**Product**
A driverless, radio-controlled cargo carrier: a flat load deck on four separate rubber-track units.

**Who needs it and why**
Forestry, rescue and field crews carry heavy kit where trucks bog down. Our start-up wants working units with its first crews this season, so crews must be able to repair them in the field. It is a middle-priced product: reliability comes before the last saving.

**Load**
- 500 kg payload
- Clear deck area at least 1.9 x 1.3 m, no higher than 850 mm
- Loose boxes stay aboard; heavy loads can be lashed

**Size and mass**
- Fits a trailer space 3.0 m long, 1.9 m wide and 1.3 m high
- Unladen mass at most 700 kg

**Going**
- At least 4.5 km/h on the level
- Climbs and holds on 25° fully laden
- Mean ground pressure at most 20 kPa laden
- At least 240 mm clear under the hull
- Each track keeps its grip where its ground slopes 8° more or less than the hull
- Turns on the spot, also on asphalt

**Power**
- Electric, 48 V, 10 kW of installed drive power
- 4 hours of work on a charge; recharges overnight

**Control and safety**
- One operator, up to 400 m away, with a live picture
- Stop controls on the vehicle and at the operator; a lost link also stops it
- Stays put without power, yet can be towed with a flat battery

**Surroundings**
Rain, dust and thrown mud. No wading.

**Making and service**
- 20 vehicles a year
- The maker is a sheet-metal and machining shop with a rubber press. There is no money for stamping or die-casting tools.
- Two people change a track in the field with hand tools and a jack

## Design

I start with the mass, because every load follows from it. I set myself a budget of 520 kg unladen, which stands in the specification. Adding up the groups gives more: hull with battery and drives 318 kg, four track units 200, four drive lines 56 and the tensioners 24, so about 600 kg with rounding. That is an estimate until the first vehicle is weighed. I size for 600 + 500 = 1,100 kg, or 10.8 kN.

I take rolling drag on soft ground as a tenth of the weight. On 25° the tracks must then pull 10.79 x (0.423 + 0.091) = 5.55 kN. The belt's cords run at a radius of 178 mm on the sprocket, so each sprocket needs 5,550 x 0.178 / 4 = 247 N m for as long as the hill lasts. Level ground takes about 48 N m.

**Four tracks that follow the ground**

Steering knuckles or a hinged hull would scrub less, but the first puts a joint in every drive line, the second in every cable between front and rear. I steer by running the two sides at different speeds. With a friction of 0.55, a turn on the spot takes at most 0.55 x 2,698 N x 750/655 x 0.178 m = 302 N m a sprocket, plus the 48 of drag. I take this as the heaviest duty, but it is short.

Each track unit must rock. A pivot below the sprocket would change the belt's path at every dip. I put the pivot on the drive axis: the unit rocks on the outside of a fixed axle tube while the shaft turns inside it, and the belt's length never changes. Two acetal liners run on the tube's 100 mm hard-anodised journal. With half the laden vehicle on one unit, 5.4 kN acts 175 mm from the hull. If the journal takes it all, the outer liner sees 5.4 x 137.5/53.5 = 14 kN, or 14,000 / (100 x 33) = 4.2 MPa, which suits slow rocking. In fact the bearing at the shaft's outer end shares this load. I have not worked out the split, which also bends the turning shaft; that must be done before release.

A peg on the unit runs in a slotted arm on the axle and stops the rocking at ±10°. Half the vehicle on one front idler, at full drive torque, gives (5,396 x 0.355 + 3,090 x 0.262) / 0.254 = 10.7 kN, where 3,090 N is the belt's pull and 0.262 m is the ground's depth below the axis less the sprocket's 0.178. That is 7% over the 10 kN for which I size the stop; the peg and the 14 mm rim round the arm's slot must still be worked out for it, the bush is to be tested.

The deck could lie between the tracks, but that leaves a trough 960 mm wide. I carry it over them. The axle is at 440 mm, the belt's ribs reach 193 higher, 60 stays free, and the outriggers and sheet take 64: a deck at 757 mm.

**Drive**

Motors inside the track units would sit in the mud and send cables through a moving joint. Mine lie along the hull's sides, each on a right-angle 50:1 gearbox with a hollow shaft. A 2.5 kW motor gives 6 N m at 4,000 rpm, so 6 x 50 x 0.9 = 270 N m at 80 rpm, against the 247 needed. A 30:1 box would be faster but gives only 162. The drivers cap the peak at the gearbox's 550 N m, which covers the turn on asphalt even at a friction of 0.8 (488 N m). At that peak the shaft's keys bear 550 / 0.0175 / (100 x 3) = 105 MPa. An 8 N m spring brake on each motor holds 400 N m at the sprocket; standing on 25° takes 203.

**Belt, wheels and tension**

The belt is natural rubber, 250 wide, over an endless aramid ply. It has 36 lugs at a pitch of 74.6 mm, and 15 gaps in the sprocket take them. The wheels run in pairs either side of the lugs, with 5 mm of side play. The sprocket is HDPE milled from plate, kind to rubber and light; aluminium sleeves carry its bolts' clamping force, because the plastic would creep.

The belt wraps only 58° of the sprocket, so two or three lugs carry the pull and slack must not build up. The upper idlers slide, set by an M12 nut. Ahead of the nut sits a spring preloaded to 27 mm x 196 N/mm = 5.3 kN. The peak belt pull of 3.1 kN puts 3.1 x 2 sin 58.7° x cos 20.6° = 4.9 kN on it. On paper the spring just stands firm in driving, and it yields by 18 mm for a trapped stone. The margin is thin: more than about 200 N in the slack run already moves it. That pull must be worked out and the preload raised to suit.

**Hull and processes**

Sheet 3 mm thick in 5052 aluminium weighs 8 kg/m²; 2 mm steel weighs 15.7. At 20 a year, laser-cut, folded and welded aluminium wins, with sawn box tube as the frame. The 3 mm side alone would buckle in and out under the axle's 5.4 kN x 175 mm = 940 N m, so an 8 mm folded channel behind it takes the load from belly to longeron.

The 48 wheels of a vehicle make 960 a year. Turning them from solid wastes most of the bar. Sand casting needs only patterns, and asks for draft and machining stock; bearing seats are turned afterwards. Tyres and belts are moulded in the rubber press. Axles, sleeves and carriers are turned. The side plates are pocketed alike on both faces, so each serves left and right.

**Power, heat and stopping**

A 48 V, 200 Ah lithium iron phosphate battery holds 9.6 kWh, which is 2.4 kW for 4 hours. Level running takes 4 x 48 x 8.4 = 1.6 kW at the sprockets, and about 2.3 kW from the battery with losses and auxiliaries. Hills eat into the time.

Two dual drivers, one a side, stand on a 6 mm plate that passes heat through two floor tubes to the belly. Two fans draw filtered air through the nose, and it leaves by side louvres with spray baffles behind them. Valves drain every floor bay.

Three stop buttons, two on the tail and one on the nose, share one loop with the radio's failsafe relay. Opening it cuts both supply paths to the drivers and closes the brakes. A socket on the tail takes 24 V from outside to open the brakes for towing. Every cable stays in the hull, most of those to the rear in two floor ducts, and none crosses a joint.

Motors, gearboxes, brakes, bearings, battery, drivers, radio and switchgear are all bought as standard types.

**Putting it together**

The hull is welded in a jig and painted. Axle tubes go in from outside as finished cartridges. The geared motors are lowered in and slid onto the shafts, then the electrics go in on their plate. Each wheel beam is built on the bench and hung on the axle. For a belt change the cover, bearing carrier, outer side plate and outer idlers come off, and the tensioner draws back 34 mm. The battery, the screwed deck panels and the strips across their ends go in last; a round hatch gives quick access to the electrics.

**Check against the brief**

- Payload 500 kg: not shown on the hatch. Tracks and drives are sized for it. The deck is to be load-tested; a heavy pallet may put the whole 4.9 kN on its hatch. Spread evenly, that bends the two 20 x 40 x 2 mm tubes under the hatch with 4,900 x 420 / 8 / (2 x 2,220) = 58 MPa. More tubes stiffen the panel round it. But all of them end short of the frame: the 3 mm sheet that carries the load across must still be worked out, and thickened if it yields. Until then a heavy pallet needs battens beside the hatch, long enough to rest over the frame's tubes at both ends.
- Deck: met, 2.12 m between the eye bolts, 1.48 m between the strips along the sides, 767 mm at the highest screw heads. The hatch stands proud, so a flat pallet touches it first.
- Loose and heavy loads: two rails all round and four M16 eye bolts. The rails alone fence in only boxes taller than about 130 mm; flatter ones would slip under the lower rail. Strips of 3 mm sheet, 100 mm high, stop these. Along the sides and round the corners they are welded to the deck. Across the ends the panels' own end screws hold them, because the deck panels come out under the rails there. If the whole load slid on 25° without friction, its 2.07 kN at half height would bend an end strip with 2,070 x 50 / (840 x 3² / 6) = 82 MPa, against about 160 at yield, if it presses on the whole strip. Heavy loads must be lashed; the straps' pull on the eye bolts is not worked out yet and must be.
- Size: met, 2.71 m with the tensioners fully out, 1.68 m, 1.10 m.
- Mass: met on the 600 kg estimate, but 80 kg over my own budget; the specification must be corrected.
- Speed: met by calculation, 80 rpm x 15 x 74.6 mm = 5.4 km/h.
- 25° climb and hold: the brakes hold 400 N m against 203. The continuous torque isn't shown to suffice for the climb: 270 against 247 N m leaves 9% on a guessed drag, and only while all four tracks pull evenly. The slope shifts weight to the rear tracks; if the front ones slip, the rear motors run above their rating. To be tested, with the grip; if the motors overheat, the gear ratio must rise, but to 59:1 at most, or the speed falls below 4.5 km/h. At 30° the same sum gives 282 N m, more than the continuous rating.
- Ground pressure: met, 10.8 kN / (4 x 0.61 x 0.25 m²) = 17.7 kPa mean.
- Clearance: met, 273 mm under the drain valves.
- Following the ground: met, ±10°. At 10.7 kN the stop's bush is pressed at 19 MPa, so its life is to be tested; if that is short, arm and bush must be thicker.
- Turning on asphalt: within peak torque; motor heating is to be tested.
- 48 V and 10 kW: met, four motors of 2.5 kW.
- 4 hours: to be tested; on the level there is almost no reserve. Steady driving with hills falls short, so the crews' usual round must be added up and the battery sized for it.
- Charging: met with a separate 40 A charger, 200 Ah at 40 A is 5 hours plus the taper.
- Range and picture: the radio is rated for 500 m; to be tested in woodland.
- Towing: missed. The brakes can be opened, but the strap must go to the deck's eye bolts, and the drag of the back-driven gearboxes is to be tested. Those bolts are not made for a level pull from the side, so the frame must get a towing lug at each end, sized for that drag on top of the 5.55 kN that the laden vehicle takes on 25°. Where the lugs stand and how the frame takes their pull is still to be worked out. The model below still lacks them, and I release no vehicle until it has them and the hatch is shown to bear its load.
- Stopping: provided on the vehicle, also for a lost link. The operator's handset, with its stop button and screen, is still to be chosen. With buttons at the tail only, someone at the nose would depend on the operator, so the third stands there, 680 mm above the ground. A branch may press it; that stops the vehicle until someone releases the button by hand.
- Rain and mud: to be tested with a hose.
- Long descents on a full battery: the braking resistors soon limit the vehicle to a crawl, on 25° about 1,000 W / 3,580 N = 0.28 m/s. The crews are still to be asked; if that is too slow, the resistors must be larger.
- Field belt change: to be tested with two people.
- Making: no die-casting tools, but missed on the louvres: they need two small forming punches, and there is no money for stamping tools. They must become cut slots under folded hoods, unless the start-up agrees to pay for the punches. Price: not costed; parts and hours must be priced. Delivery this season: open until suppliers give their times.

design.py (build123d, millimetres) builds the pieces and their assembly, and ends with product, the parts list, where each made piece names the folder of its shop programs. Its other words: bodies: what moves as one, the first standing still; joins: how the copies of a body hold; joints: a tree, each at 0 in the pose drawn; stops: copies that meet at the end of a range; couples: gears, screws, belts and cables; rolls: how it runs on the floor; cables: drawn only; order: each copy with the way it comes from, and how far; show: about six seconds of the product at work; set: formed after fitting; along: threaded on before the wire is fixed; carries: the load of its use; yearly: how many are made in a year; spec: the ratings, loads, sizes and flows of such a product; drives: what moves each axis; tools: tool points with their payload. Part 1 of 4:

FILE: design.py
"""Four-track unmanned cargo carrier: a welded hull with a railed deck on four rocking rubber-track units."""
import math
from collections import defaultdict
from functools import cache

from build123d import *


# ---- Hull. The nose points to -x; the left side is -y.
SHEET, SHEET_BEND = 3, 4
HULL_Y = 480  # half width
WALL_Y = HULL_Y - SHEET
NOSE_X, TAIL_X = -1175, 1325
BELLY_Z, CREASE_Z, DECK_Z = 285, 465, 757
SHOULDER_Z = 660  # the tail slopes up from here to the deck
RAKE = 133  # the chin and the lower tail fall back so far
BELLY_LAP = 80  # nose and tail plates run on so far under the belly
UNDER_Z, FLOOR_Z = DECK_Z - SHEET, BELLY_Z + SHEET
DECK_END_X, DECK_Y = 1165, 820
TAIL_TOP_X = 1161.5  # the tail plate meets the last deck bearer
DECK_CORNER_X = (-1075, 1010)  # where the deck reaches its full width
LIP = 25
SEAM_Y, SEAM_X, SEAM_GAP = 450, -6, 1  # the screwed panels lie inside these
WING_HOLES, WING_HOLE_D = [(-840, 725), (-700, 710), (213, 592)], 10
HATCH_X, HATCH_D, HATCH_OPENING, HATCH_PCD, HATCH_SCREWS = -330, 490, 420, 455, 8
GASKET, WASHER_M6 = 2.5, 1.6  # closed-cell foam, squeezed to the height of the rivet nuts' heads or of a washer
THIN_GASKET = (1, 0.8)  # under fittings and the control lid: free and squeezed
BONDED_SEAL = {6: (11, 6.7, 1), 16: (24, 16.7, 1.5)}  # outside, bore, thickness
CLINCH = {4: (5.4, 7.9, 2), 5: (6.4, 8.7, 2), 6: (8.7, 11, 4)}  # clinch nuts: shank, body, height
EYE_X, EYE_Y, EYE_TURN = (-1090, 1078), 365, (45, -45, 45, 45)
DRAINS, DRAIN_D = [(x, y) for x in (-850, -410, -45, 212, 600, 1000) for y in (-430, 430)], 20  # a pair in each bay between the floor tubes

# ---- Hull fittings
VENT_D, VENT_T, VENT_PCD, VENT_OPENING = 165, 1.5, 150, 116
VENT_LOUVRE, VENT_LOUVRES, VENT_PITCH = (78, 14, 7), 6, 22  # length, width, height
NOSE_VENT = (190, 606)  # y, z
SIDE_VENTS = [(-945, 492), (556, 470)]  # x, z
SIDE_LOUVRE, SIDE_LOUVRE_AT, SIDE_LOUVRE_PITCH, SIDE_LOUVRES = (80, 14, 7), (-35, 556), (130, 21), (6, 7)
BAFFLE_T, BAFFLE_BEND, BAFFLE_DEPTH = 1.5, 2, 20  # behind every opening in the sides
LOUVRE_BAFFLE, VENT_BAFFLE = (770, -72, 95), (156, -60, 68)  # width, and bottom and top from the opening's middle
LAMP_AT, LAMP_SIZE, LAMP_NOTCH, LAMP_STUD = (358, 598), (138, 70), (36, 8), 56
CAMERA_Z, CAMERA_HOLES = 592, 60
PLUG_Y, PLUG_Z, PLUG_D = (58, -6), 673, 12
SENSOR_Y, SENSOR_D = 257, 30
LAMP_DEPTH, SENSOR_DEPTH, TAIL_FITTING_DEPTH = 45, 40, 30
FAN_SIDE, FAN_T, FAN_HOLES, GUARD_T = 120, 25, 105, 1.5
STOP_Y, ISOLATOR_Y, CHARGE_Y, RELEASE_Y, TAIL_HOLE = 380, -170, 170, 270, 22.3  # on the tail slope
STOP_BLOCK, STOP_TRAVEL = (20, 38, 47), 5
NOSE_STOP = (70, 680)  # the third stop button, on the nose: -y, z
ISOLATOR_D, ISOLATOR_DEPTH, ISOLATOR_HOLES = 58, 50, 58

# ---- Frame inside the hull
TUBE, TUBE_WALL, LONGERON_W = 40, 2, 60
LONGERON_X = (NOSE_X + SHEET, DECK_END_X - 5)
LONGERON_Y = WALL_Y - LONGERON_W  # its inner face
PANEL_SCREW_Y, PANEL_SCREW_X = 433, [SEAM_X + k * d for k in (-1, 1) for d in range(50, 1131, 180)]
EDGE_SCREW_Y, EDGE_SCREW_OFF = (-270, -90, 90, 270), 10  # across the panels' ends, either side of a bearer's middle
BEARER_X = (LONGERON_X[0] + TUBE / 2, -580, SEAM_X, 430, 970, LONGERON_X[1] - TUBE / 2)
DECK_RIB_W, DECK_RIB_GAP, PANEL_RIB_X = 20, 4, (-865, -100, 212, 710)  # a rib under the panels in each wide bay
TRIMMER_X, TRIMMER_Y = (BEARER_X[1] + TUBE / 2 + DECK_RIB_GAP, PANEL_RIB_X[1] - DECK_RIB_W / 2), 232  # either side of the hatch's opening
HATCH_RIB_L, HATCH_RIB_Y = 370, 70
OUTRIGGER_X, OUTRIGGER_DEPTH, OUTRIGGER_REACH = (-857, -615, SEAM_X, 151, 430, 889), (68, 22), 332
PLATE = 6
PAD_T, PAD_BEND, PAD_W, PAD_FLANGE, PAD_HEAD = 8, 12, 230, 45, (25, 50)  # the flanges' heads: their height, and that of the ramp up to them
PAD_WINDOW, PAD_BRIDGE = (140, 150, 30), 24
EYE_BLOCK = (70, 77, 25)
FLOOR_NUT_Y, DUCT_Y, DUCT_X = 270, 380, (-208, 320)
FLOOR_TOP = FLOOR_Z + TUBE
RIVET_NUT_HOLE, RIVET_NUT_HEAD = 9, 1.5
CLIP_Y, CLIP_HOLE, CLIP_ROOM, DUCT_LID_X = 237, 5, (22, 9), -110

# ---- Rails
RAIL_D, RAIL_WALL, RAIL_BEND, RAIL_Z = 25, 2, 75, (140, 308)  # heights above the deck
END_RAIL_WALL = 3  # a load that slips meets these rails
POST_W, POST_H, POST_LEAN, POST_R = 55, 340, 7.5, 14
SIDE_POST_X, SIDE_POST_Y = (-857, -15, 151, 889), 770
END_POST_X, END_POST_Y = (-1128, 1118), 468
RAIL_KNEE_Y, RAIL_KNEE_X = 540, ((-1025, -990), (970, 965))  # the two bends of a corner rail: front and rear, lower and upper
RAIL_GAP, RAIL_HOLE = 0.2, 25.3  # tube ends stop short of a post's middle
STRIP_H, STRIP_FOOT = 100, (-20, 17)  # strips under the lower rails; across the ends: the foot's edge and the upright's face, from the line of screws

# ---- Track unit: x and z from the drive axis, u outward from the middle of the belt
AXLE_X, AXLE_Z, TRACK_Y = (-615, 885), 440, 655
BELT_W, BELT_T = 250, 10
CORD, CORD_PLY = 5, (240, 2, 4)  # the cords lie so far under the inner face; the ply's width and thickness, and its cross rods
RIB_H, RIB_ROOT, RIB_TOP, RIB_GAP = 10, 11, 6, 70
LUGS, LUG_W, LUG_ROOT, LUG_H, LUG_R = 36, 100, 30, 28, 8
SPROCKET_R, SPROCKET_T, TEETH, TOOTH_PLAY = 173, 80, 15, 2.5
SPROCKET_PCD, SPROCKET_HOLE, SPROCKET_WINDOW = 100, 18, (60, 98)
SPROCKET_WEB, SPROCKET_RIM = 24, 264  # thickness of the web, and the diameter at which it meets the rim
IDLER_R, ROAD_R, TYRE_T, WHEEL_W = 115, 80, 10, 55
GROUND = BELT_T + RIB_H - AXLE_Z  # the inner face of the bottom run
FRONT_IDLER, UPPER_IDLER, RAISED_WHEEL = (-355, GROUND + IDLER_R), (460, -28), (360, -212)
ROAD_WHEELS = [(-145 + 200 * k, GROUND + ROAD_R) for k in range(3)]
FRAME_PINS = [(-213, -200), (165, -200)]
LOBE = (242, -77)  # second cover bolt; the stop peg is on the inner plate here
BEAM_U, WHEEL_U, PLATE_U, COVER_U = 40, 55, 80, 156  # inner faces
BEAM_WINDOWS, BEAM_WINDOW = [(-207 + 112 * k, -267) for k in range(5)], (62, 28)
BEAM_SLOTS = [(-250, -318, 120, 46, -10), (-45, -328, 130, 50, 0), (155, -328, 130, 50, 0), (268, -209, 112, 44, -4)]  # behind the wheels: x, z, length, width, turn
SIDE_T, SIDE_RIM, SIDE_BOSS, SIDE_PIN_BOSS, SIDE_LOBE = 20, 14, 93, 38, 28
INNER_POCKET, OUTER_POCKET, SIDE_RIB = 7, 8, 68  # the inner plate keeps a rib this wide from its boss to the stop peg
SIDE_WINDOWS, SIDE_WINDOW = [(-122, -112), (-148, -176), (-78, -176), (29, -176), (-28, -128), (92, -116)], 50
COVER_ENDS, COVER_T, COVER_RIM = [(-25, 5, 142), (465, -38, 88)], 2, 20  # the rim stands 6 clear of the belt at the end of its side play
CAP_D, CAP_T, CAP_PCD, CAP_BOSS, CAP_H = 110, 3, 82, 50, 20
CAP_CLOCK = (0, 30, 60, 0, 40, 0)
PITCH_RANGE = 10

# ---- Wheel hubs and tensioner
HUB_BEARING, WHEEL_BORE = (25, 52, 37), 51.97  # double-row wheel bearing, pressed in
WHEEL_FACE, CAP_PILOT = 48, 2  # from the wheel's inner face
WHEEL_WEB, WHEEL_DISH, DISH_T = 36, 38, 6  # the back of the web at the cap's screws, and an idler's dish
ROAD_WEB, SCREW_BOSS = 41, 16  # a road wheel's web is thinner between the screws
WHEEL_SEAT = WHEEL_FACE - CAP_PILOT - HUB_BEARING[2]
SPINDLE_D, SPINDLE_BODY, SPINDLE_STEP, SPINDLE_END, SPINDLE_THREAD, SPINDLE_BORE = 24.98, 30, 99, 117, 20, 12
WAIST_D, WAIST_U = 24, (29, 35)  # between the beam plates: where the waist ends and the shoulder begins
WASHER_M20, CASTLE_NUT, SPLIT_PIN = 3, (30, 13, 4.5, 5), (4, 3.7)  # DIN 937: across flats, height, slots' width and depth; ISO 1234: hole, pin
SPLIT_PIN_U, FRAME_PIN_END = PLATE_U + SIDE_T + WASHER_M20 + CASTLE_NUT[1] - CASTLE_NUT[3] / 2, 121
SPACER_D, SPACER_L = 44, WHEEL_U + WHEEL_SEAT - BEAM_U - PLATE
SLIDE_PLAY, SLIDE_RANGE = 0.5, (-34, 20)  # back to fit the belt; out to take up 32 mm, 1.2% of its length
SLIDE_BLOCK, SLIDE_TONGUE, BLOCK_PLAY, ROD_HOLE = (70, 50), (44, 40, 6), 0.2, 13
ANCHOR_X, ANCHOR, ANCHOR_HOLES = 195, (25, 40), 22
SEAT_T, SPRING_FITTED, SPRING_FREE, SPRING_D, SPRING_WIRE, SPRING_COILS = 5, 112, 139, 72, 12, 5  # 5.3 kN of preload; the belt's peak pull puts 4.9 kN on the upper idlers
RECOIL, SEAT_PILOT, SEAT_NOSE = 18, 8, 22  # the recoil frees 29 mm of belt, for a 32 mm stone; then the seats' noses meet
ROD_L, TENSION_NUT, WASHER_M12 = 245, 10.8, 2.5  # M12
ROD_SEAT, ROD_THREAD, ROD_DRILL = 13, 16, 19  # depths of the rod, its thread and the core hole in the tension axle
SOLID_U = 22  # this axle is bored from each end, and solid inside here
NUT_X = ANCHOR_X + ANCHOR[0] / 2 + 2 * SEAT_T + SPRING_FITTED + WASHER_M12
KEEPER_X = NUT_X + TENSION_NUT + WASHER_M12 + ANCHOR[0] / 2  # a second anchor, against which the spring is preloaded
SPANNER_SLOT = (60, 16)  # in the beam plates, ahead of the upper idlers

# ---- Axle and drive: z outward from the hull's side
UNIT_Z = TRACK_Y - HULL_Y
SPIGOT_D, FLANGE_D, FLANGE_T, FLANGE_PCD = 110, 190, 12, 160
TUBE_ENDS, JOURNAL_D, JOURNAL_START, CLIP_Z = (-20, 120), 100, 21, 111.3
TAPER, CUP_Z = (40, 80, 19.75), (4, 88)  # taper roller bearing 30208
SEAL, SEAL_Z = (50, 80, 8), 111
LINER_D, LINER_L, LINER_FLANGE, LINER_PLAY = 108, 33, (114, 3), 0.2
SLEEVE_D, SLEEVE_L, BOSS_FLANGE, BOSS_PCD = 124, 80.5, 176, 150
THRUST_RING, DIRT_SEAL = (125, 100.2, 3.5), 4  # support ring to DIN 988; the cord of the O-ring round each liner's flange
GREASE_ANGLE, GREASE_Z = 30, UNIT_Z - PLATE_U - SIDE_T - FLANGE_T / 2  # in the sleeve's flange, between the liners
HUB_D, HUB_Z, HUB_FLANGE, SHOULDER_R = 58, (122, 238), (122, 10), 1.5
SHAFT_ENDS, SHAFT_INNER_D = (-160, 274), 35
CUP_SEAT, CONE_SEAT, HUB_SEAT, BOX_SEAT, END_SEAT = 79.97, 40.02, 39.98, 34.98, 35.005  # pressed, pressed, sliding, sliding, pressed
HUB_KEY, HUB_KEY_Z, BOX_KEY, BOX_KEY_Z = (12, 8, 100, 5), 184, (10, 8, 110, 5), -100  # width, height, length, depth in the shaft; 105 MPa on either at peak torque
KEYWAY_TIGHT, KEYWAY_R = 0.03, 0.5  # P9 to DIN 6885
END_BEARING, END_BEARING_Z, END_LAND, END_GROOVE = (35, 72, 17), 247, 47, 2.5  # 6207-2RS
CARRIER_D, CARRIER_T, CARRIER_POST, CARRIER_THREAD = 84, 10, (38, 26), 24
ADAPTER_T, BOX_PCD, ADAPTER_WINDOW = 24, 140, (32, 150)  # the windows' diameter, and their circle
BOX_FACE = -SHEET - PAD_T - ADAPTER_T
BOX_SIDES, BOX_DEPTH, BOX_AXIS, BOX_NECK, RATIO = (180, 176), 140, -80, 135, 50
MOTOR_SIDE, MOTOR_L, MOTOR_PCD, MOTOR_PLUG, PLUG_H = 130, 180, 145, -55, 22
MOTOR_KEYS = [(22, 32, 32), (19, -MOTOR_L - 12, 20)]  # shaft, middle, length
BRAKE_D, BRAKE_L, BRAKE_PCD, BRAKE_SOCKET = 103, 42.8, 90, 26
ENCODER, ENCODER_HOLES, SOCKET = (44, 22), 56, (12, 10)  # brake and encoder each have a keyed M12 socket on top

ARM_T, ARM_BORE, ARM_RIM, ARM_WINDOW = 12, 126, 14, (116, 157)  # the window's diameter and radius from the axis
PEG_D, PEG_FLANGE, PEG_LIP, BUSH, BUSH_PLAY = 32, (50, 8), 3, (46, 28, 20), 2
PEG_ARM, PEG_ANGLE = math.hypot(*LOBE), math.degrees(math.atan2(LOBE[1], LOBE[0]))
BUSH_AT = UNIT_Z - PLATE_U - SIDE_T - FLANGE_T - (ARM_T + BUSH[2]) / 2  # from the peg's flange

# ---- Electrics
BATTERY, BATTERY_X, BAR_X = (370, 480, 320), 212, (112, 312)
BAR, BATTERY_ROD, TRAY_LIP = (40, 25), 350, 40  # two channels on four M6 rods hold it down in a tray with four lips
TRAY_X, TRAY_T = (AXLE_X[0], -200), 6  # flat on these two floor tubes
TRAY_WAIST, TRAY_BAY = (-252, 222), 160  # its edges between the tubes; the length of the bay that the control case bridges
TRAY_Z = FLOOR_TOP + TRAY_T
DRIVER_AT, DRIVER_HOLES = [(-530, -150), (-530, 150)], (174, 100)
CONVERTER_AT, CONVERTER_HOLES = (-530, 0), (124, 0)
CONTACTOR_AT, CONTACTOR_HOLES = (-260, -200), (0, 76)
FUSE_AT, FUSE_HOLES = (-240, -70), (0, 116)
SMALL_FUSE_AT, SMALL_FUSE_HOLES = (-360, -165), (74, 0)
RESISTOR_AT, RESISTOR_HOLES = (-370, -235), (60, 0)
PRECHARGE_AT, PRECHARGE_HOLES = (-295, -85), (0, 84)
RELEASE_AT, RELEASE_HOLES = (-425, 0), (0, 124)
DUMP_AT, DUMP_HOLES = [(-900, 0), (-780, 0)], (0, 350)  # on the belly, which cools them
RADIO_AT, RADIO_HOLES = (-360, -90), (0, 100)
CASE_AT, CASE_HOLES, CASE = (-300, 150), (186, 0), (170, 130, 50)
DRIVER_TERMINALS = {"plus": (62, -44, 16), "minus": (62, -14, 16), "bus in": (62, 22, 10), "bus out": (62, 46, 10), "enable": (30, 0, 10),  # x, y, diameter
                    "brakes": (8, -44, 12), "dump": (8, 44, 18), "dump switch": (34, 56, 8), **{(what, s): (x, s * y, d) for what, x, y, d in (("motor", -56, 36, 28), ("encoder", -20, 44, 14)) for s in (-1, 1)}}
CONVERTER_TERMINALS = {"plus": (-35, -18, 8), "minus": (-35, 18, 8), "out": (35, 0, 10)}
CONTACTOR_TERMINALS = {"line": (15, 0, 16), "load": (-15, 0, 16), "coil": (0, 22, 8)}
FUSE_TERMINALS = {"in": (0, 36, 16), "out": (0, -36, 16)}
SMALL_FUSE_TERMINALS = {"in": (18, 0, 8), "out": (-18, 0, 8)}
RESISTOR_TERMINALS = {"line": (16, 0, 5), "load": (-16, 0, 5)}
PRECHARGE_TERMINALS = {"line": (-10, -22, 6), "load": (10, -22, 6), "link": (10, 0, 6), "command": (-10, 22, 8), "coil": (10, 22, 8)}
RELEASE_TERMINALS = {"socket": (12, 0, 9), **{(what, s): (x, s * y, 9) for what, x, y in (("driver", -12, 14), ("front", -12, 40), ("rear", 12, 40)) for s in (-1, 1)}}
DUMP_TERMINALS = {"leads": (0, 0, 18), "switch": (0, 40, 8)}
RADIO_TERMINALS = {"link": (0, 28, 9), "video": (0, 0, 8), "aerial": (0, -28, 7)}
DRIVER_H, CONVERTER_H, CONTACTOR_H, FUSE_H, RESISTOR_H, RELAY_H, DUMP_H, RADIO_H, TERMINAL_H, FOOT_T = 58, 34, 62, 26, 16, 36, 30, 24, 10, 5
BATTERY_POLE, POLE_WELL, BATTERY_HANDLE = (70, 230), (44, 15), (130, 40, 150)  # y, height; diameter, depth; length, height, y
LID_HOLES, GLAND_X, GLAND_Z = (158, 118), (-48, -16, 16, 48), 19
BOARD, BOARD_HOLES, BOARD_Z = (140, 96, 1.6), (130, 86), 12

LOW = (Align.CENTER, Align.CENTER, Align.MIN)
HIGH = (Align.CENTER, Align.CENTER, Align.MAX)
SIDES = (-1, 1)
FLIP = Rot(180, 0, 0)


# ---- Sketch helpers
def polar(r, degrees):
    return r * math.cos(math.radians(degrees)), r * math.sin(math.radians(degrees))


def ring(pcd, count, start=0):
    return [polar(pcd / 2, start + 360 * k / count) for k in range(count)]


def corners(dx, dy, at=(0, 0)):
    """A rectangular hole pattern; two holes if one pitch is 0."""
    return sorted({(at[0] + i * dx / 2, at[1] + j * dy / 2) for i in SIDES for j in SIDES})


def rounded(points):
    """The face inside a polygon of (x, y) or (x, y, corner radius)."""
    spots, bends = [Vector(*p[:2]) for p in points], []
    for k, point in enumerate(points):
        here, r = spots[k], point[2] if len(point) > 2 else 0
        back, ahead = (spots[k - 1] - here).normalized(), (spots[(k + 1) % len(spots)] - here).normalized()
        half = math.radians(back.get_angle(ahead)) / 2
        leg = r / math.tan(half)
        bends.append([here + back * leg, here + (back + ahead).normalized() * (r / math.sin(half) - r), here + ahead * leg] if r else [here])
    edges = []
    for bend, after in zip(bends, bends[1:] + bends[:1]):
        if len(bend) > 1:
            edges.append(Edge.make_three_point_arc(*bend))
        edges.append(Edge.make_line(bend[-1], after[0]))
    face = Face(Wire(edges))
    return face if face.normal_at().Z > 0 else -face


def folded(points, t, r):
    """The section of a sheet t thick that lies left of a polyline, bent with the inner radius r."""
    spots = [Vector(*p) for p in points]
    ways = [(b - a).normalized() for a, b in zip(spots, spots[1:])]
    right, left = [], []
    for here, before, after in zip(spots, ways[:1] + ways, ways + ways[-1:]):
        turn = before.cross(after).Z
        over = here + Vector(0, 0, 1).cross(before + after) * (t / (1 + before.dot(after)))
        radii = (0, 0) if abs(turn) < 1e-9 else (r + t, r) if turn > 0 else (r, r + t)
        right.append((here.X, here.Y, radii[0]))
        left.append((over.X, over.Y, radii[1]))
    return rounded(right + left[::-1])


def tangents(circles):
    """For circles (x, y, r) taken anticlockwise: the angle at which a taut band leaves each. A negative r presses in from outside."""
    return [math.degrees(math.atan2(b[1] - a[1], b[0] - a[0]) - math.acos((a[2] - b[2]) / math.dist(a[:2], b[:2]))) for a, b in zip(circles, circles[1:] + circles[:1])]


def band(circles, grow=0):
    """The face inside a taut band round the circles."""
    leave, edges = tangents(circles), []
    on = lambda c, a: Vector(c[0], c[1]) + Vector(*polar(c[2] + grow, a))
    for k, c in enumerate(circles):
        sweep = (leave[k] - leave[k - 1]) % 360 - 360 * (c[2] < 0)
        edges.append(Edge.make_three_point_arc(on(c, leave[k - 1]), on(c, leave[k - 1] + sweep / 2), on(c, leave[k])))
        edges.append(Edge.make_line(on(c, leave[k]), on(circles[(k + 1) % len(circles)], leave[k])))
    return Face(Wire(edges))


def half_section(*points):
    """The section of a round piece about z, from (diameter, z) or (diameter, z, corner radius)."""
    return Plane.XZ * rounded([(p[0] / 2, *p[1:]) for p in points])


def rims(part, *circles):
    """The round edges of a piece about z, by (diameter, z)."""
    return [e for e in part.edges().filter_by(GeomType.CIRCLE) if any(abs(2 * e.radius - d) < 0.005 and (e.arc_center - Vector(0, 0, z)).length < 0.005 for d, z in circles)]


def facing(origin, z_dir, x_dir=(1, 0, 0)):
    return Plane(origin, x_dir, z_dir).location


# The hull's profile, and its fitting faces with z pointing out and y up
NOSE_LINE = [(NOSE_X, UNDER_Z), (NOSE_X, CREASE_Z), (NOSE_X + RAKE, BELLY_Z), (NOSE_X + RAKE + BELLY_LAP, BELLY_Z)]
TAIL_LINE = [(TAIL_X - RAKE - BELLY_LAP, BELLY_Z), (TAIL_X - RAKE, BELLY_Z), (TAIL_X, CREASE_Z), (TAIL_X, SHOULDER_Z), (TAIL_TOP_X, UNDER_Z)]
NOSE = facing((NOSE_X, 0, 0), (-1, 0, 0), (0, -1, 0))
CHIN = facing((NOSE_X + RAKE / 2, 0, (CREASE_Z + BELLY_Z) / 2), (BELLY_Z - CREASE_Z, 0, -RAKE), (0, -1, 0))
SLOPE = facing(((TAIL_X + TAIL_TOP_X) / 2, 0, (SHOULDER_Z + UNDER_Z) / 2), (UNDER_Z - SHOULDER_Z, 0, TAIL_X - TAIL_TOP_X), (0, 1, 0))
ROD_MOUTH = facing((-SPINDLE_BODY / 2, 0, 0), (-1, 0, 0), (0, 1, 0))  # on the tension axle
NOSE_VENTS = [(s * NOSE_VENT[0], NOSE_VENT[1]) for s in SIDES]
LAMPS = [(s * LAMP_AT[0], LAMP_AT[1]) for s in SIDES]
VENT_SCREWS = ring(VENT_PCD, 3, 90)
BOARD_SCREWS = corners(*BOARD_HOLES) + corners(0, BOARD_HOLES[1])
EDGE_SCREWS = {x: [(x + k * EDGE_SCREW_OFF, y) for k in rows for y in EDGE_SCREW_Y] for x, rows in ((BEARER_X[0], [1]), (SEAM_X, SIDES), (BEARER_X[-1], [-1]))}
PANEL_SCREWS = [(x, s * PANEL_SCREW_Y) for x in PANEL_SCREW_X for s in SIDES] + [p for row in EDGE_SCREWS.values() for p in row]
EYES = [(x, s * EYE_Y) for x in EYE_X for s in SIDES]
HATCH_HOLES = [(HATCH_X + x, y) for x, y in ring(HATCH_PCD, HATCH_SCREWS, 22.5)]
RAIL_OUT = [z * math.tan(math.radians(POST_LEAN)) for z in RAIL_Z]
BELT_WHEELS = [(0, 0, SPROCKET_R), (*FRONT_IDLER, IDLER_R), (*ROAD_WHEELS[-1], ROAD_R), (*RAISED_WHEEL, ROAD_R), (*UPPER_IDLER, IDLER_R)]
TRAY_HOLES = [p for at, pitch in [*((a, DRIVER_HOLES) for a in DRIVER_AT), (CONVERTER_AT, CONVERTER_HOLES), (CONTACTOR_AT, CONTACTOR_HOLES), (FUSE_AT, FUSE_HOLES),
                                  (SMALL_FUSE_AT, SMALL_FUSE_HOLES), (RESISTOR_AT, RESISTOR_HOLES), (PRECHARGE_AT, PRECHARGE_HOLES), (RELEASE_AT, RELEASE_HOLES),
                                  (RADIO_AT, RADIO_HOLES), (CASE_AT, CASE_HOLES)] for p in corners(*pitch, at)]
DUMP_STUDS = [p for at in DUMP_AT for p in corners(*DUMP_HOLES, at)]


# ---- Hull plates
def louvre_hood(length, width, height):
    """A punched louvre's hood, open toward -y."""
    with BuildPart(mode=Mode.PRIVATE) as hood:
        extrude(Plane.XZ * rounded([(-length / 2, 0), (length / 2, 0), (length / 2 - height, height), (height - length / 2, height)]), width, both=True)
        extrude(Plane.YZ * rounded([(-width / 2, 0), (width / 2, 0), (-width / 2, height)]), length, both=True, mode=Mode.INTERSECT)
    return hood.part


@cache
def make_left_side():
    """x and y are the vehicle's x and z; the louvres rise outward."""
    hood, r = louvre_hood(*SIDE_LOUVRE), SHEET + SHEET_BEND
    with BuildPart() as side:
        with BuildSketch():
            add(rounded([NOSE_LINE[0], *((*p, r) for p in NOSE_LINE[1:3] + TAIL_LINE[1:4]), TAIL_LINE[-1]]))
            with Locations(*SIDE_VENTS):
                Circle(VENT_OPENING / 2, mode=Mode.SUBTRACT)
                with Locations(*VENT_SCREWS):
                    Circle(CLINCH[4][0] / 2, mode=Mode.SUBTRACT)
            with Locations(*[(x, AXLE_Z) for x in AXLE_X]):
                Circle(SPIGOT_D / 2 + 5, mode=Mode.SUBTRACT)  # leaves a groove for the O-ring
                with Locations(*ring(FLANGE_PCD, 8, 22.5)):
                    Circle(13.5 / 2, mode=Mode.SUBTRACT)
        extrude(amount=SHEET)
        for z, mode in ((SHEET, Mode.ADD), (0, Mode.SUBTRACT)):
            with Locations((*SIDE_LOUVRE_AT, z)):
                with GridLocations(*SIDE_LOUVRE_PITCH, *SIDE_LOUVRES):
                    add(hood, mode=mode)
    return side.part


@cache
def make_right_side():
    left = make_left_side()
    with BuildPart() as side:
        add(left)
        mirror(about=Plane.XY, mode=Mode.REPLACE)
    return side.part


@cache
def make_nose_plate():
    with BuildPart() as nose:
        extrude(Plane.XZ * folded(NOSE_LINE, SHEET, SHEET_BEND), WALL_Y, both=True)
        with BuildSketch(Plane(NOSE)):
            with Locations(*NOSE_VENTS):
                Circle(VENT_OPENING / 2)
                with Locations(*VENT_SCREWS):
                    Circle(CLINCH[4][0] / 2)
                with Locations(*corners(FAN_HOLES, FAN_HOLES)):
                    Circle(4 / 2)  # clinch studs for the fan
            with Locations(*LAMPS):
                RectangleRounded(*LAMP_SIZE, 8)
                with Locations((0, -LAMP_SIZE[1] / 2)):
                    RectangleRounded(LAMP_NOTCH[0], 2 * LAMP_NOTCH[1], 3)
                with Locations(*corners(0, 2 * LAMP_STUD)):
                    Circle(4 / 2)
            with Locations((0, CAMERA_Z)):
                Circle(10)
                with Locations(*corners(CAMERA_HOLES, CAMERA_HOLES)):
                    Circle(CLINCH[5][0] / 2)
            with Locations(*[(-y, PLUG_Z) for y in PLUG_Y]):
                Circle(PLUG_D / 2)
            with Locations(NOSE_STOP):
                Circle(TAIL_HOLE / 2)
        extrude(amount=-SHEET, mode=Mode.SUBTRACT)
        with BuildSketch(Plane(CHIN)):
            with Locations(*corners(2 * SENSOR_Y, 0)):
                Circle(SENSOR_D / 2 + 0.25)
        extrude(amount=-SHEET, mode=Mode.SUBTRACT)
    return nose.part


@cache
def make_tail_plate():
    with BuildPart() as tail:
        extrude(Plane.XZ * folded(TAIL_LINE, SHEET, SHEET_BEND), WALL_Y, both=True)
        with BuildSketch(Plane(SLOPE)):  # stop buttons, isolator, aerial, charging and brake release sockets
            with Locations(*[(y, 0) for y in (-STOP_Y, 0, CHARGE_Y, RELEASE_Y, STOP_Y)]):
                Circle(TAIL_HOLE / 2)
            with Locations((ISOLATOR_Y, 0)):
                Circle(ISOLATOR_D / 2 + 0.5)
                with Locations(*corners(ISOLATOR_HOLES, ISOLATOR_HOLES)):
                    Circle(CLINCH[5][0] / 2)
        extrude(amount=-SHEET, mode=Mode.SUBTRACT)
    return tail.part


@cache
def make_belly_plate():
    with BuildPart() as belly:
        with BuildSketch():
            with Locations((NOSE_LINE[-1][0], 0)):
                Rectangle(TAIL_LINE[0][0] - NOSE_LINE[-1][0], 2 * WALL_Y, align=(Align.MIN, Align.CENTER))
            with Locations(*DRAINS):
                Circle(DRAIN_D / 2, mode=Mode.SUBTRACT)
            with Locations(*DUMP_STUDS):
                Circle(5 / 2, mode=Mode.SUBTRACT)
        extrude(amount=SHEET)
    return belly.part


@cache
def make_cheek():
    reach, drop = math.hypot(DECK_CORNER_X[0] - NOSE_X, DECK_Y - HULL_Y), DECK_Z - LIP - CREASE_Z
    with BuildPart() as cheek:
        extrude(rounded([(1, 0), (1, 1 - drop, 1), (reach - 1, 0, 1)]), SHEET / 2, both=True)
    return cheek.part


@cache
def make_right_wing():
    """The fixed part of the deck over the tracks, with a lip folded down along three edges. Its top is z = 0."""
    edge = [Vector(DECK_END_X, HULL_Y), Vector(DECK_CORNER_X[1], DECK_Y), Vector(DECK_CORNER_X[0], DECK_Y), Vector(NOSE_X, HULL_Y)]
    r, up = SHEET + SHEET_BEND, Vector(0, 0, 1)
    ways = [(b - a).normalized() for a, b in zip(edge, edge[1:])]
    ends = [edge[0] + ways[0] * 4, edge[-1] - ways[-1] * 4]  # the lips stop clear of the hull's side
    root = [ends[0] + up.cross(ways[0]) * r, *(p + up.cross(a + b) * (r / (1 + a.dot(b))) for p, a, b in zip(edge[1:], ways, ways[1:])), ends[1] + up.cross(ways[-1]) * r]
    flat = [(DECK_END_X, SEAM_Y), (DECK_END_X, HULL_Y - 4), (root[0].X, HULL_Y - 4), *((p.X, p.Y) for p in root), (root[-1].X, HULL_Y - 4), (NOSE_X, HULL_Y - 4), (NOSE_X, SEAM_Y)]
    with BuildPart() as wing:
        with BuildSketch():
            add(rounded(flat))
            with Locations(*WING_HOLES):
                Circle(WING_HOLE_D / 2, mode=Mode.SUBTRACT)
        extrude(amount=-SHEET)
        for a, b, way in zip(root, root[1:], ways):
            across = Plane(a + way * 0.5, up.cross(way), way)
            extrude(across * folded([(1, 0), (-r, 0), (-r, -LIP)], SHEET, SHEET_BEND), (b - a).length - 1, way)
    return wing.part


@cache
def make_left_wing():
    right = make_right_wing()
    with BuildPart() as wing:
        add(right)
        mirror(about=Plane.XZ, mode=Mode.REPLACE)
    return wing.part


def deck_panel(x0, x1, hatch):
    with BuildPart() as panel:
        with BuildSketch():
            with Locations(((x0 + x1) / 2, 0)):
                RectangleRounded(x1 - x0, 2 * (SEAM_Y - SEAM_GAP), 2)
            with Locations(*PANEL_SCREWS):
                Circle(7 / 2, mode=Mode.SUBTRACT)
            with Locations(*EYES):
                Circle(17.5 / 2, mode=Mode.SUBTRACT)
            if hatch:
                with Locations((HATCH_X, 0)):
                    Circle(HATCH_OPENING / 2, mode=Mode.SUBTRACT)
                with Locations(*HATCH_HOLES):
                    Circle(8.75 / 2, mode=Mode.SUBTRACT)  # for M6 clinch nuts
        extrude(amount=SHEET)
    return panel.part


@cache
def make_front_panel():
    return deck_panel(NOSE_X, SEAM_X - SEAM_GAP / 2, True)


@cache
def make_rear_panel():
    return deck_panel(SEAM_X + SEAM_GAP / 2, DECK_END_X, False)


def hatch_disc(t, opening, hole):
    with BuildPart() as disc:
        with BuildSketch():
            Circle(HATCH_D / 2)
            if opening:
                Circle(opening / 2, mode=Mode.SUBTRACT)
            with Locations(*ring(HATCH_PCD, HATCH_SCREWS, 22.5)):
                Circle(hole / 2, mode=Mode.SUBTRACT)
        extrude(amount=t)
    return disc.part


@cache
def make_hatch():
    return hatch_disc(SHEET, 0, 7)


@cache
def make_hatch_gasket():
    return hatch_disc(GASKET, HATCH_OPENING, 12.5)


@cache
def make_deck_gasket():
    """A frame with one cross strip under the seam of the two panels."""
    with BuildPart() as gasket:
        with BuildSketch():
            with Locations((sum(LONGERON_X) / 2, 0)):
                Rectangle(LONGERON_X[1] - LONGERON_X[0], 2 * (SEAM_Y - SEAM_GAP))
            for x0, x1 in ((BEARER_X[0], SEAM_X), (SEAM_X, BEARER_X[-1])):
                with Locations(((x0 + x1) / 2, 0)):
                    RectangleRounded(x1 - x0 - TUBE, 2 * LONGERON_Y + 4, 3, mode=Mode.SUBTRACT)
            with Locations(*PANEL_SCREWS):
                Circle(13.2 / 2, mode=Mode.SUBTRACT)
        extrude(amount=GASKET)
    return gasket.part


@cache
def make_vent():
    hood = louvre_hood(*VENT_LOUVRE)
    with BuildPart() as vent:
        with BuildSketch():
            Circle(VENT_D / 2)
            with Locations(*VENT_SCREWS):
                Circle(4.5 / 2, mode=Mode.SUBTRACT)
        extrude(amount=VENT_T)
        for z, mode in ((VENT_T, Mode.ADD), (0, Mode.SUBTRACT)):
            with Locations((0, 0, z)):
                with GridLocations(0, VENT_PITCH, 1, VENT_LOUVRES):
                    add(hood, mode=mode)
    return vent.part


@cache
def make_filter_mat():
    with BuildPart() as mat:
        Cylinder(VENT_OPENING / 2, SHEET, align=LOW)
    return mat.part


def baffle(width, low, high):
    """A pan, open at the top and welded shut at its corners. Air passes over it; spray falls in and runs out by the lowest louvre."""
    half, corner = width / 2, BAFFLE_T + BAFFLE_BEND + 0.5
    with BuildPart() as pan:
        extrude(Plane.XZ.offset(-high) * folded([(-half, BAFFLE_DEPTH), (-half, 0), (half, 0), (half, BAFFLE_DEPTH)], BAFFLE_T, BAFFLE_BEND), high - low - corner, (0, -1, 0))
        extrude(Plane.YZ * folded([(low, BAFFLE_DEPTH), (low, 0), (0, 0)], BAFFLE_T, BAFFLE_BEND), half - corner, both=True)
    return pan.part


@cache
def make_louvre_baffle():
    return baffle(*LOUVRE_BAFFLE)


@cache
def make_vent_baffle():
    return baffle(*VENT_BAFFLE)


# ---- Frame
def box_tube(length, width, holes):
    """Along x, with its top at z = 0; holes (x, y, d) through the top wall."""
    with BuildPart() as tube:
        with BuildSketch(Plane.YZ):
            Rectangle(width, TUBE, align=(Align.CENTER, Align.MAX))
            offset(amount=-TUBE_WALL, mode=Mode.SUBTRACT)
        extrude(amount=length / 2, both=True)
        for x, y, d in holes:
            with Locations((x, y)):
                Cylinder(d / 2, TUBE_WALL, align=HIGH, mode=Mode.SUBTRACT)
    return tube.part


@cache
def make_longeron():
    return box_tube(LONGERON_X[1] - LONGERON_X[0], LONGERON_W, [(x - SEAM_X, PANEL_SCREW_Y - WALL_Y + LONGERON_W / 2, RIVET_NUT_HOLE) for x in PANEL_SCREW_X])


@cache
def make_deck_bearer():
    return box_tube(2 * LONGERON_Y, TUBE, [(s * CLIP_Y, 0, CLIP_HOLE) for s in SIDES])  # weld vents, which take the cable clips


@cache
def make_edge_bearer():
    """Under the panels' ends."""
    return box_tube(2 * LONGERON_Y, TUBE, [(y, k * EDGE_SCREW_OFF, RIVET_NUT_HOLE) for y in EDGE_SCREW_Y for k in SIDES])


@cache
def make_floor_tube():
    return box_tube(2 * WALL_Y, TUBE, [(s * y, 0, d) for s in SIDES for y, d in ((FLOOR_NUT_Y, RIVET_NUT_HOLE), (DUCT_Y, 3.4))])


@cache
def make_panel_rib():
    return box_tube(2 * (LONGERON_Y - DECK_RIB_GAP), DECK_RIB_W, [])


@cache
def make_hatch_trimmer():
    return box_tube(TRIMMER_X[1] - TRIMMER_X[0], DECK_RIB_W, [])


@cache
def make_hatch_rib():
    return box_tube(HATCH_RIB_L, DECK_RIB_W, [])


@cache
def make_axle_pad():
    """A channel from the belly to the longeron, which takes the axle's loads; its flanges' heads reach under the longeron's inner wall. Its back is z = 0."""
    low, high = FLOOR_Z - AXLE_Z, UNDER_Z - TUBE - AXLE_Z
    flange = [(low, 0), (low, -PAD_FLANGE), (high - sum(PAD_HEAD), -PAD_FLANGE), (high - PAD_HEAD[0], -LONGERON_W), (high, -LONGERON_W), (high, 0)]
    with BuildPart() as pad:
        extrude(Plane.XZ.offset(-low) * folded([(PAD_W / 2, -LONGERON_W), (PAD_W / 2, 0), (-PAD_W / 2, 0), (-PAD_W / 2, -LONGERON_W)], PAD_T, PAD_BEND), high - low, (0, 1, 0))
        extrude(Plane.YZ * rounded(flange), PAD_W, both=True, mode=Mode.INTERSECT)
        with BuildSketch():
            Circle(SPIGOT_D / 2 + 0.2)
            with Locations(*ring(FLANGE_PCD, 8, 22.5)):
                Circle(13.5 / 2)
            with Locations((0, low)):
                Rectangle(TUBE + 0.5, 2 * TUBE + 0.2)  # straddles the floor tube
            with Locations((0, high - PAD_BRIDGE)):
                RectangleRounded(*PAD_WINDOW, align=(Align.CENTER, Align.MAX))
        extrude(amount=-PAD_T, mode=Mode.SUBTRACT)
    return pad.part


@cache
def make_outrigger():
    with BuildPart() as gusset:
        extrude(rounded([(0, 0), (0, -OUTRIGGER_DEPTH[0]), (OUTRIGGER_REACH, -OUTRIGGER_DEPTH[1], 6), (OUTRIGGER_REACH, 0)]), PLATE / 2, both=True)
    return gusset.part


@cache
def make_eye_block():
    """The tapped hole is on its own z axis."""
    with BuildPart() as block:
        with Locations((LONGERON_X[0] + TUBE - EYE_X[0], LONGERON_Y - EYE_Y)):
            Box(*EYE_BLOCK, align=(Align.MIN, Align.MAX, Align.CENTER))
        Hole(16 / 2)  # M16
    return block.part


@cache
def make_battery_tray():
    with BuildPart() as tray:
        for plane, along, across in ((Plane.XZ, *BATTERY[:2]), (Plane.YZ, *BATTERY[1::-1])):
            reach = along / 2 + SHEET + SHEET_BEND
            extrude(plane * folded([(-reach, TRAY_LIP), (-reach, 0), (reach, 0), (reach, TRAY_LIP)], SHEET, SHEET_BEND), across / 2 - 10, both=True)
        with BuildSketch():
            RectangleRounded(BAR_X[1] - BAR_X[0] - 2 * TUBE, BATTERY[1] - 140, 20)
        extrude(amount=SHEET, mode=Mode.SUBTRACT)
    return tray.part


@cache
def make_battery_bar():
    half, high = BAR[0] / 2, BAR[1]
    with BuildPart() as bar:
        extrude(Plane.XZ * folded([(-half, high), (-half, 0), (half, 0), (half, high)], SHEET, SHEET_BEND), FLOOR_NUT_Y + 15, both=True)
        with Locations(*corners(0, 2 * FLOOR_NUT_Y)):
            Hole(7 / 2)
    return bar.part


@cache
def make_heat_plate():
    """Carries the drivers and the switchgear. It is bedded on the floor tubes with heat paste, and passes their heat to the belly."""
    with BuildPart() as plate:
        with BuildSketch():
            with Locations((sum(TRAY_X) / 2, 0)):
                RectangleRounded(TRAY_X[1] - TRAY_X[0] + TUBE, 2 * FLOOR_NUT_Y + 30, 10)
                with Locations(*corners(TRAY_X[1] - TRAY_X[0], 2 * FLOOR_NUT_Y)):
                    Circle(14 / 2, mode=Mode.SUBTRACT)  # round the rivet nuts' heads
                with Locations(*[(0, y + s * TUBE) for s, y in zip(SIDES, TRAY_WAIST)]):
                    RectangleRounded(TRAY_X[1] - TRAY_X[0] - TUBE, 2 * TUBE, 10, mode=Mode.SUBTRACT)
            with Locations((TRAY_X[1] - TUBE / 2, 0)):
                RectangleRounded(TRAY_BAY, FLOOR_NUT_Y, 10, align=(Align.MAX, Align.MIN), mode=Mode.SUBTRACT)
            with Locations(*TRAY_HOLES):
                Circle(5 / 2, mode=Mode.SUBTRACT)  # M5
        extrude(amount=TRAY_T)
    return plate.part


# ---- Rails
@cache
def make_rail_post():
    lean, half = POST_H * math.tan(math.radians(POST_LEAN)), POST_W / 2
    with BuildPart() as post:
        with BuildSketch():
            add(rounded([(-half, 0), (half, 0), (lean + half, POST_H, POST_R), (lean - half, POST_H, POST_R)]))
            with Locations(*zip(RAIL_OUT, RAIL_Z)):
                Circle(RAIL_HOLE / 2, mode=Mode.SUBTRACT)
        extrude(amount=PLATE / 2, both=True)
    return post.part


def rail(points, wall=RAIL_WALL):
    with BuildPart() as tube:
        with BuildLine() as path:
            FilletPolyline(*points, radius=RAIL_BEND) if len(points) > 2 else Line(*points)
        with BuildSketch(Plane(points[0], z_dir=Vector(points[1]) - Vector(points[0]))):
            Circle(RAIL_D / 2)
            Circle(RAIL_D / 2 - wall, mode=Mode.SUBTRACT)
        sweep(path=path.line)
    return tube.part


def corner_path(end, level):
    """From an end post round the deck's corner to the first side post; end 0 is the front, level 0 the lower rail."""
    way, out = SIDES[end], RAIL_OUT[level]
    x, y = END_POST_X[end] + way * out, SIDE_POST_Y + out
    return [(x, END_POST_Y + RAIL_GAP), (x, RAIL_KNEE_Y), (RAIL_KNEE_X[end][level], y), (SIDE_POST_X[-end] + way * RAIL_GAP, y)]


@cache
def make_end_rail():
    return rail([(RAIL_GAP - END_POST_Y, 0), (END_POST_Y - RAIL_GAP, 0)], END_RAIL_WALL)


@cache
def make_side_rail():
    return rail([(SIDE_POST_X[0] + RAIL_GAP, 0), (SIDE_POST_X[-1] - RAIL_GAP, 0)])


@cache
def make_front_lower_rail():
    return rail(corner_path(0, 0))


@cache
def make_front_upper_rail():
    return rail(corner_path(0, 1))


@cache
def make_rear_lower_rail():
    return rail(corner_path(1, 0))


@cache
def make_rear_upper_rail():
    return rail(corner_path(1, 1))


@cache
def make_side_strip():
    """Stands on a wing just inside the posts, and keeps flat boxes from slipping under the lower rail."""
    front, rear = (BEARER_X[k] - SIDES[k] * (EDGE_SCREW_OFF + STRIP_FOOT[1]) for k in (0, -1))
    start, y = END_POST_Y + 10, SIDE_POST_Y - POST_W / 2 - 0.5 - SHEET
    line = [(front, start), (front, RAIL_KNEE_Y), (RAIL_KNEE_X[0][0], y), (RAIL_KNEE_X[1][0], y), (rear, RAIL_KNEE_Y), (rear, start)]
    with BuildPart() as strip:
        extrude(folded(line, SHEET, SHEET_BEND), STRIP_H / 2, both=True)
    return strip.part


@cache
def make_end_strip():
    """Held by a deck panel's end screws, so that it comes off with the panel. It ends short of the panel's corner screws."""
    with BuildPart() as strip:
        extrude(Plane.XZ * folded([(STRIP_FOOT[0], 0), (STRIP_FOOT[1], 0), (STRIP_FOOT[1], STRIP_H)], SHEET, SHEET_BEND), PANEL_SCREW_Y - 13, both=True)
        with Locations(*[(0, y) for y in EDGE_SCREW_Y]):
            Hole(7 / 2)
    return strip.part


# ---- Track unit
def belt_stations(count):
    """Places at even steps along the belt's cords, on its inner face with y pointing outward. The first lies in a gap of the sprocket."""
    leave, runs = tangents(BELT_WHEELS), []
    for k, (x, y, r) in enumerate(BELT_WHEELS):
        sweep, after = (leave[k] - leave[k - 1]) % 360, BELT_WHEELS[(k + 1) % len(BELT_WHEELS)]
        runs += [(math.radians(sweep) * (r + CORD), (x, y, r), leave[k - 1], sweep), (math.sqrt(math.dist((x, y), after[:2]) ** 2 - (r - after[2]) ** 2), (x, y, r), leave[k], 0)]
    whole, first = sum(run[0] for run in runs), math.radians((4 * 360 / TEETH - leave[-1]) % 360) * (SPROCKET_R + CORD)
    stations = []
    for n in range(count):
        s = (first + whole * n / count) % whole
        for length, (x, y, r), start, sweep in runs:
            if s <= length:
                stations.append(Pos(x, y) * Rot(0, 0, start + sweep * s / length - 90) * Pos(0 if sweep else -s, r))
                break
            s -= length
    return stations


def lug_section(grow=0):
    """A drive lug, hanging from y = 0."""
    flank = math.atan2(LUG_ROOT / 2, LUG_H - LUG_R) - math.asin(LUG_R / math.hypot(LUG_ROOT / 2, LUG_H - LUG_R))
    apex = LUG_H - LUG_R + (LUG_R + grow) / math.sin(flank)
    half = (apex + CORD) * math.tan(flank)
    return rounded([(half, CORD), (-half, CORD), (0, -apex, LUG_R + grow)])


@cache
def make_belt_cord():
    """The endless ply that holds the belt's length and pitch. The mould grips it by a cross rod at each lug."""
    width, t, rod = CORD_PLY
    with BuildPart() as ply:
        with BuildSketch():
            add(band(BELT_WHEELS, CORD + t / 2))
            add(band(BELT_WHEELS, CORD - t / 2), mode=Mode.SUBTRACT)
        extrude(amount=width / 2, both=True)
        with Locations(*[at * Pos(0, CORD) for at in belt_stations(LUGS)]):
            Cylinder(rod / 2, BELT_W)
    return ply.part


@cache
def make_track_belt():
    """Rubber over endless cords: whole and split cross ribs in turn outside, one row of drive lugs inside."""
    stations, ply = belt_stations(2 * LUGS), make_belt_cord()
    rib = rounded([(-RIB_ROOT / 2, BELT_T - 1), (RIB_ROOT / 2, BELT_T - 1), (RIB_TOP / 2, BELT_T + RIB_H), (-RIB_TOP / 2, BELT_T + RIB_H)])
    with BuildPart() as belt:
        with BuildSketch():
            add(band(BELT_WHEELS, BELT_T))
            add(band(BELT_WHEELS), mode=Mode.SUBTRACT)
            add([at * rib for at in stations[::2]])
        extrude(amount=BELT_W / 2, both=True)
        extrude([Pos(0, 0, z) * at * rib for at in stations[1::2] for z in (-BELT_W / 2, RIB_GAP / 2)], (BELT_W - RIB_GAP) / 2, (0, 0, 1))
        extrude([Pos(0, 0, -LUG_W / 2) * at * lug_section() for at in stations[::2]], LUG_W, (0, 0, 1))
        add(ply, mode=Mode.SUBTRACT)
    return belt.part


@cache
def make_sprocket():
    with BuildPart() as sprocket:
        with BuildSketch():
            Circle(SPROCKET_R)
            add([Rot(0, 0, 360 * k / TEETH - 90) * Pos(0, SPROCKET_R) * lug_section(TOOTH_PLAY) for k in range(TEETH)], mode=Mode.SUBTRACT)
            fillet(vertices().filter_by(lambda v: Vector(v).length > SPROCKET_R - 0.1), 6)
            Circle(HUB_D / 2 + 0.1, mode=Mode.SUBTRACT)
            with Locations(*ring(SPROCKET_PCD, 6)):
                Circle(SPROCKET_HOLE / 2, mode=Mode.SUBTRACT)
            with Locations(*ring(2 * SPROCKET_WINDOW[1], 6, 30)):
                Circle(SPROCKET_WINDOW[0] / 2, mode=Mode.SUBTRACT)
        extrude(amount=SPROCKET_T / 2, both=True)
        with Locations(Pos(0, 0, SPROCKET_WEB / 2), FLIP * Pos(0, 0, SPROCKET_WEB / 2)):
            Cylinder(SPROCKET_RIM / 2, SPROCKET_T, align=LOW, mode=Mode.SUBTRACT)
    return sprocket.part


@cache
def make_sprocket_hub():
    """z = 0 is the middle of the belt."""
    (low, high), (flange, t), seat = (z - UNIT_Z for z in HUB_Z), HUB_FLANGE, -SPROCKET_WEB / 2
    bore = TAPER[0]
    with BuildPart() as hub:
        revolve(half_section((bore, low), (HUB_D, low), (HUB_D, seat - t), (flange, seat - t), (flange, seat), (HUB_D, seat), (HUB_D, high), (bore, high)), Axis.Z)
        chamfer(rims(hub, (bore, high), (HUB_D, low), (HUB_D, high), (flange, seat), (flange, seat - t)), 1)
        chamfer(rims(hub, (bore, low)), SHOULDER_R)  # clears the shaft's fillet
        Box(TAPER[0] / 2 + 3.3, HUB_KEY[0], 2 * high, align=(Align.MIN, Align.CENTER, Align.CENTER), mode=Mode.SUBTRACT)  # keyway to DIN 6885
        with Locations(*ring(SPROCKET_PCD, 6)):
            Hole(10 / 2)  # M10
    return hub.part


def wheel_parting(r):
    """Where the sand mould parts."""
    return WHEEL_WEB + 1 if r > ROAD_R else ROAD_WEB + 3


def screw_bosses(r):
    """Behind a road wheel's web, for the cap's screws."""
    high = ROAD_WEB - WHEEL_WEB
    boss = revolved((0, 0), (SCREW_BOSS, 0), (SCREW_BOSS + 2, high + 0.1, 2.5), (SCREW_BOSS + 8, high + 0.1), (SCREW_BOSS + 8, high + 1), (0, high + 1))
    return [Pos(*p, WHEEL_WEB) * boss for p in ring(CAP_PCD, 3) if r == ROAD_R]


def wheel_section(r, stock=0):
    """A cast wheel from its inner face outward. With stock: as cast, with a solid hub."""
    rim, web, floor = 2 * (r - TYRE_T), WHEEL_WEB if r > ROAD_R else ROAD_WEB, WHEEL_DISH
    back = [(64, -stock), (68, web, 4), *([(118, web, 6), (134, floor - DISH_T, 6), (rim - 11, floor - DISH_T, 4)] if r > ROAD_R else [(rim - 12, web, 4)]), (rim - 8, -stock)]
    dish = [(rim - 9, WHEEL_W + stock), (rim - 12, floor, 4), (146, floor, 4), (136 - stock, WHEEL_FACE + stock)]
    if stock:
        front = dish if r > ROAD_R else [(rim - 15, WHEEL_W + stock), (rim - 17, WHEEL_FACE + stock, 3)]
        return half_section((0, -stock), *back, (rim + 1.6 * stock, -stock), (rim + 2.4 * stock, wheel_parting(r)), (rim + 1.8 * stock, WHEEL_W + stock), *front, (0, WHEEL_FACE + stock))
    front = dish if r > ROAD_R else [(rim - 12, WHEEL_W), (rim - 12, WHEEL_FACE)]
    return half_section((46, 0), *back, (rim, 0), (rim, WHEEL_W), *front, (WHEEL_BORE, WHEEL_FACE), (WHEEL_BORE, WHEEL_SEAT), (46, WHEEL_SEAT))


def wheel(r):
    bosses = screw_bosses(r)
    with BuildPart() as body:
        revolve(wheel_section(r), Axis.Z)
        chamfer(rims(body, (WHEEL_BORE, WHEEL_FACE), (46, 0), (2 * (r - TYRE_T), 0), (2 * (r - TYRE_T), WHEEL_W)), 0.5)
        for boss in bosses:
            add(boss)
        with Locations(*ring(CAP_PCD, 3)):
            Hole(8 / 2)  # M8
    return body.part

def tyre(r):
    with BuildPart() as rubber:
        revolve(half_section((2 * (r - TYRE_T), 0.5), (2 * r, 0.5, 4), (2 * r, WHEEL_W - 0.5, 4), (2 * (r - TYRE_T), WHEEL_W - 0.5)), Axis.Z)
    return rubber.part


@cache
def make_road_wheel():
    return wheel(ROAD_R)


@cache
def make_idler_wheel():
    return wheel(IDLER_R)


@cache
def make_road_tyre():
    return tyre(ROAD_R)


@cache
def make_idler_tyre():
    return tyre(IDLER_R)


@cache
def make_hub_cap():
    """Its pilot keeps the bearing's outer ring in the wheel."""
    pilot = HUB_BEARING[1] - 0.2
    with BuildPart() as cap:
        revolve(half_section((42, -CAP_PILOT), (pilot, -CAP_PILOT), (pilot, 0), (CAP_D, 0), (CAP_D, CAP_T), (CAP_BOSS, CAP_T), (CAP_BOSS, CAP_H), (0, CAP_H), (0, CAP_H - 3), (42, CAP_H - 3)), Axis.Z)
        chamfer(rims(cap, (CAP_BOSS, CAP_H), (CAP_D, CAP_T)), 1.5)
        chamfer(rims(cap, (pilot, -CAP_PILOT)), 0.5)
        with Locations(*ring(CAP_PCD, 3)):
            Hole(9 / 2)
    return cap.part


def spindle(half, step, end, bore=0, holes=()):
    """A dead axle with a seat and an M20 x 1.5 thread at each end; a bored one has a waist. holes: across it, as (z, diameter)."""
    body = [(WAIST_D, 0), (WAIST_D, WAIST_U[0]), (SPINDLE_BODY, WAIST_U[1])] if bore else [(SPINDLE_BODY, 0)]
    with BuildPart() as axle:
        revolve(half_section((bore, 0), *body, (SPINDLE_BODY, half), (SPINDLE_D, half), (SPINDLE_D, step), (17.6, step), (17.6, step + 3), (SPINDLE_THREAD, step + 3), (SPINDLE_THREAD, end), (bore, end)), Axis.Z)
        chamfer(rims(axle, (SPINDLE_BODY, half), (SPINDLE_D, step)), 0.5)
        chamfer(rims(axle, (SPINDLE_THREAD, end)), 1.2)
        mirror(about=Plane.XY)
        for z, d in holes:
            with Locations(Plane.YZ * Pos(0, z)):
                Hole(d / 2)
    return axle.part


@cache
def make_wheel_axle():
    return spindle(BEAM_U, SPINDLE_STEP, SPINDLE_END, SPINDLE_BORE)


@cache
def make_frame_pin():
    return spindle(BEAM_U, SPINDLE_STEP, FRAME_PIN_END, SPINDLE_BORE, [(s * SPLIT_PIN_U, SPLIT_PIN[0]) for s in SIDES])


@cache
def make_tension_axle():
    """The rod's hole is blind, so that the rear side, which the belt's pull stretches, stays whole."""
    plain = spindle(BEAM_U + PLATE + SLIDE_PLAY, SPINDLE_STEP + SLIDE_PLAY, SPINDLE_END + SLIDE_PLAY)
    with BuildPart() as axle:
        add(plain)
        with Locations(ROD_MOUTH):
            Hole(12 / 2, ROD_THREAD)  # M12
            Hole(10.2 / 2, ROD_DRILL)
        with Locations(Pos(0, 0, SOLID_U), FLIP * Pos(0, 0, SOLID_U)):
            Cylinder(SPINDLE_BORE / 2, SPINDLE_END, align=LOW, mode=Mode.SUBTRACT)
            Cone(0, SPINDLE_BORE / 2, 0.3 * SPINDLE_BORE, align=HIGH, mode=Mode.SUBTRACT)
    return axle.part


@cache
def make_slide_block():
    """Keeps the tension axle square: its tongues run in the beam plates' slots, its shoulders between the plates."""
    with BuildPart() as block:
        Box(*SLIDE_BLOCK, 2 * (BEAM_U - BLOCK_PLAY))
        with BuildSketch():
            RectangleRounded(*SLIDE_TONGUE)
        extrude(amount=BEAM_U + PLATE + SLIDE_PLAY - BLOCK_PLAY, both=True)
        Hole((SPINDLE_BODY + 0.1) / 2)
        with Locations(Plane.YZ):
            Hole(ROD_HOLE / 2)
    return block.part


def spacer(d, bore, length, nose=None):
    """A distance sleeve; a nose (diameter, length) bears on a bearing's inner ring only."""
    top = [(d, length - nose[1]), (nose[0], length - nose[1]), (nose[0], length)] if nose else [(d, length)]
    with BuildPart() as sleeve:
        revolve(half_section((bore, 0), (d, 0), *top, (bore, length)), Axis.Z)
        chamfer(rims(sleeve, (bore, 0), (bore, length), (d, 0), top[0]), 0.5)
    return sleeve.part


@cache
def make_wheel_spacer():
    return spacer(SPACER_D, 25.1, SPACER_L, (33, 2))


@cache
def make_hub_spacer():
    """Clamps the sprocket hub on its whole face, and flings mud off the end bearing."""
    return spacer(CARRIER_D, END_BEARING[0] + 0.1, END_BEARING_Z - HUB_Z[1], (END_LAND - 2, 2))


@cache
def make_frame_spacer():
    return spacer(SPACER_D, 25.1, PLATE_U - BEAM_U - PLATE)


@cache
def make_cover_spacer():
    return spacer(24, 13, COVER_U - PLATE_U - SIDE_T)


@cache
def make_sprocket_sleeve():
    """Takes a bolt's clamping force, under which the plastic would creep."""
    return spacer(SPROCKET_HOLE - 0.1, 10.5, SPROCKET_WEB)
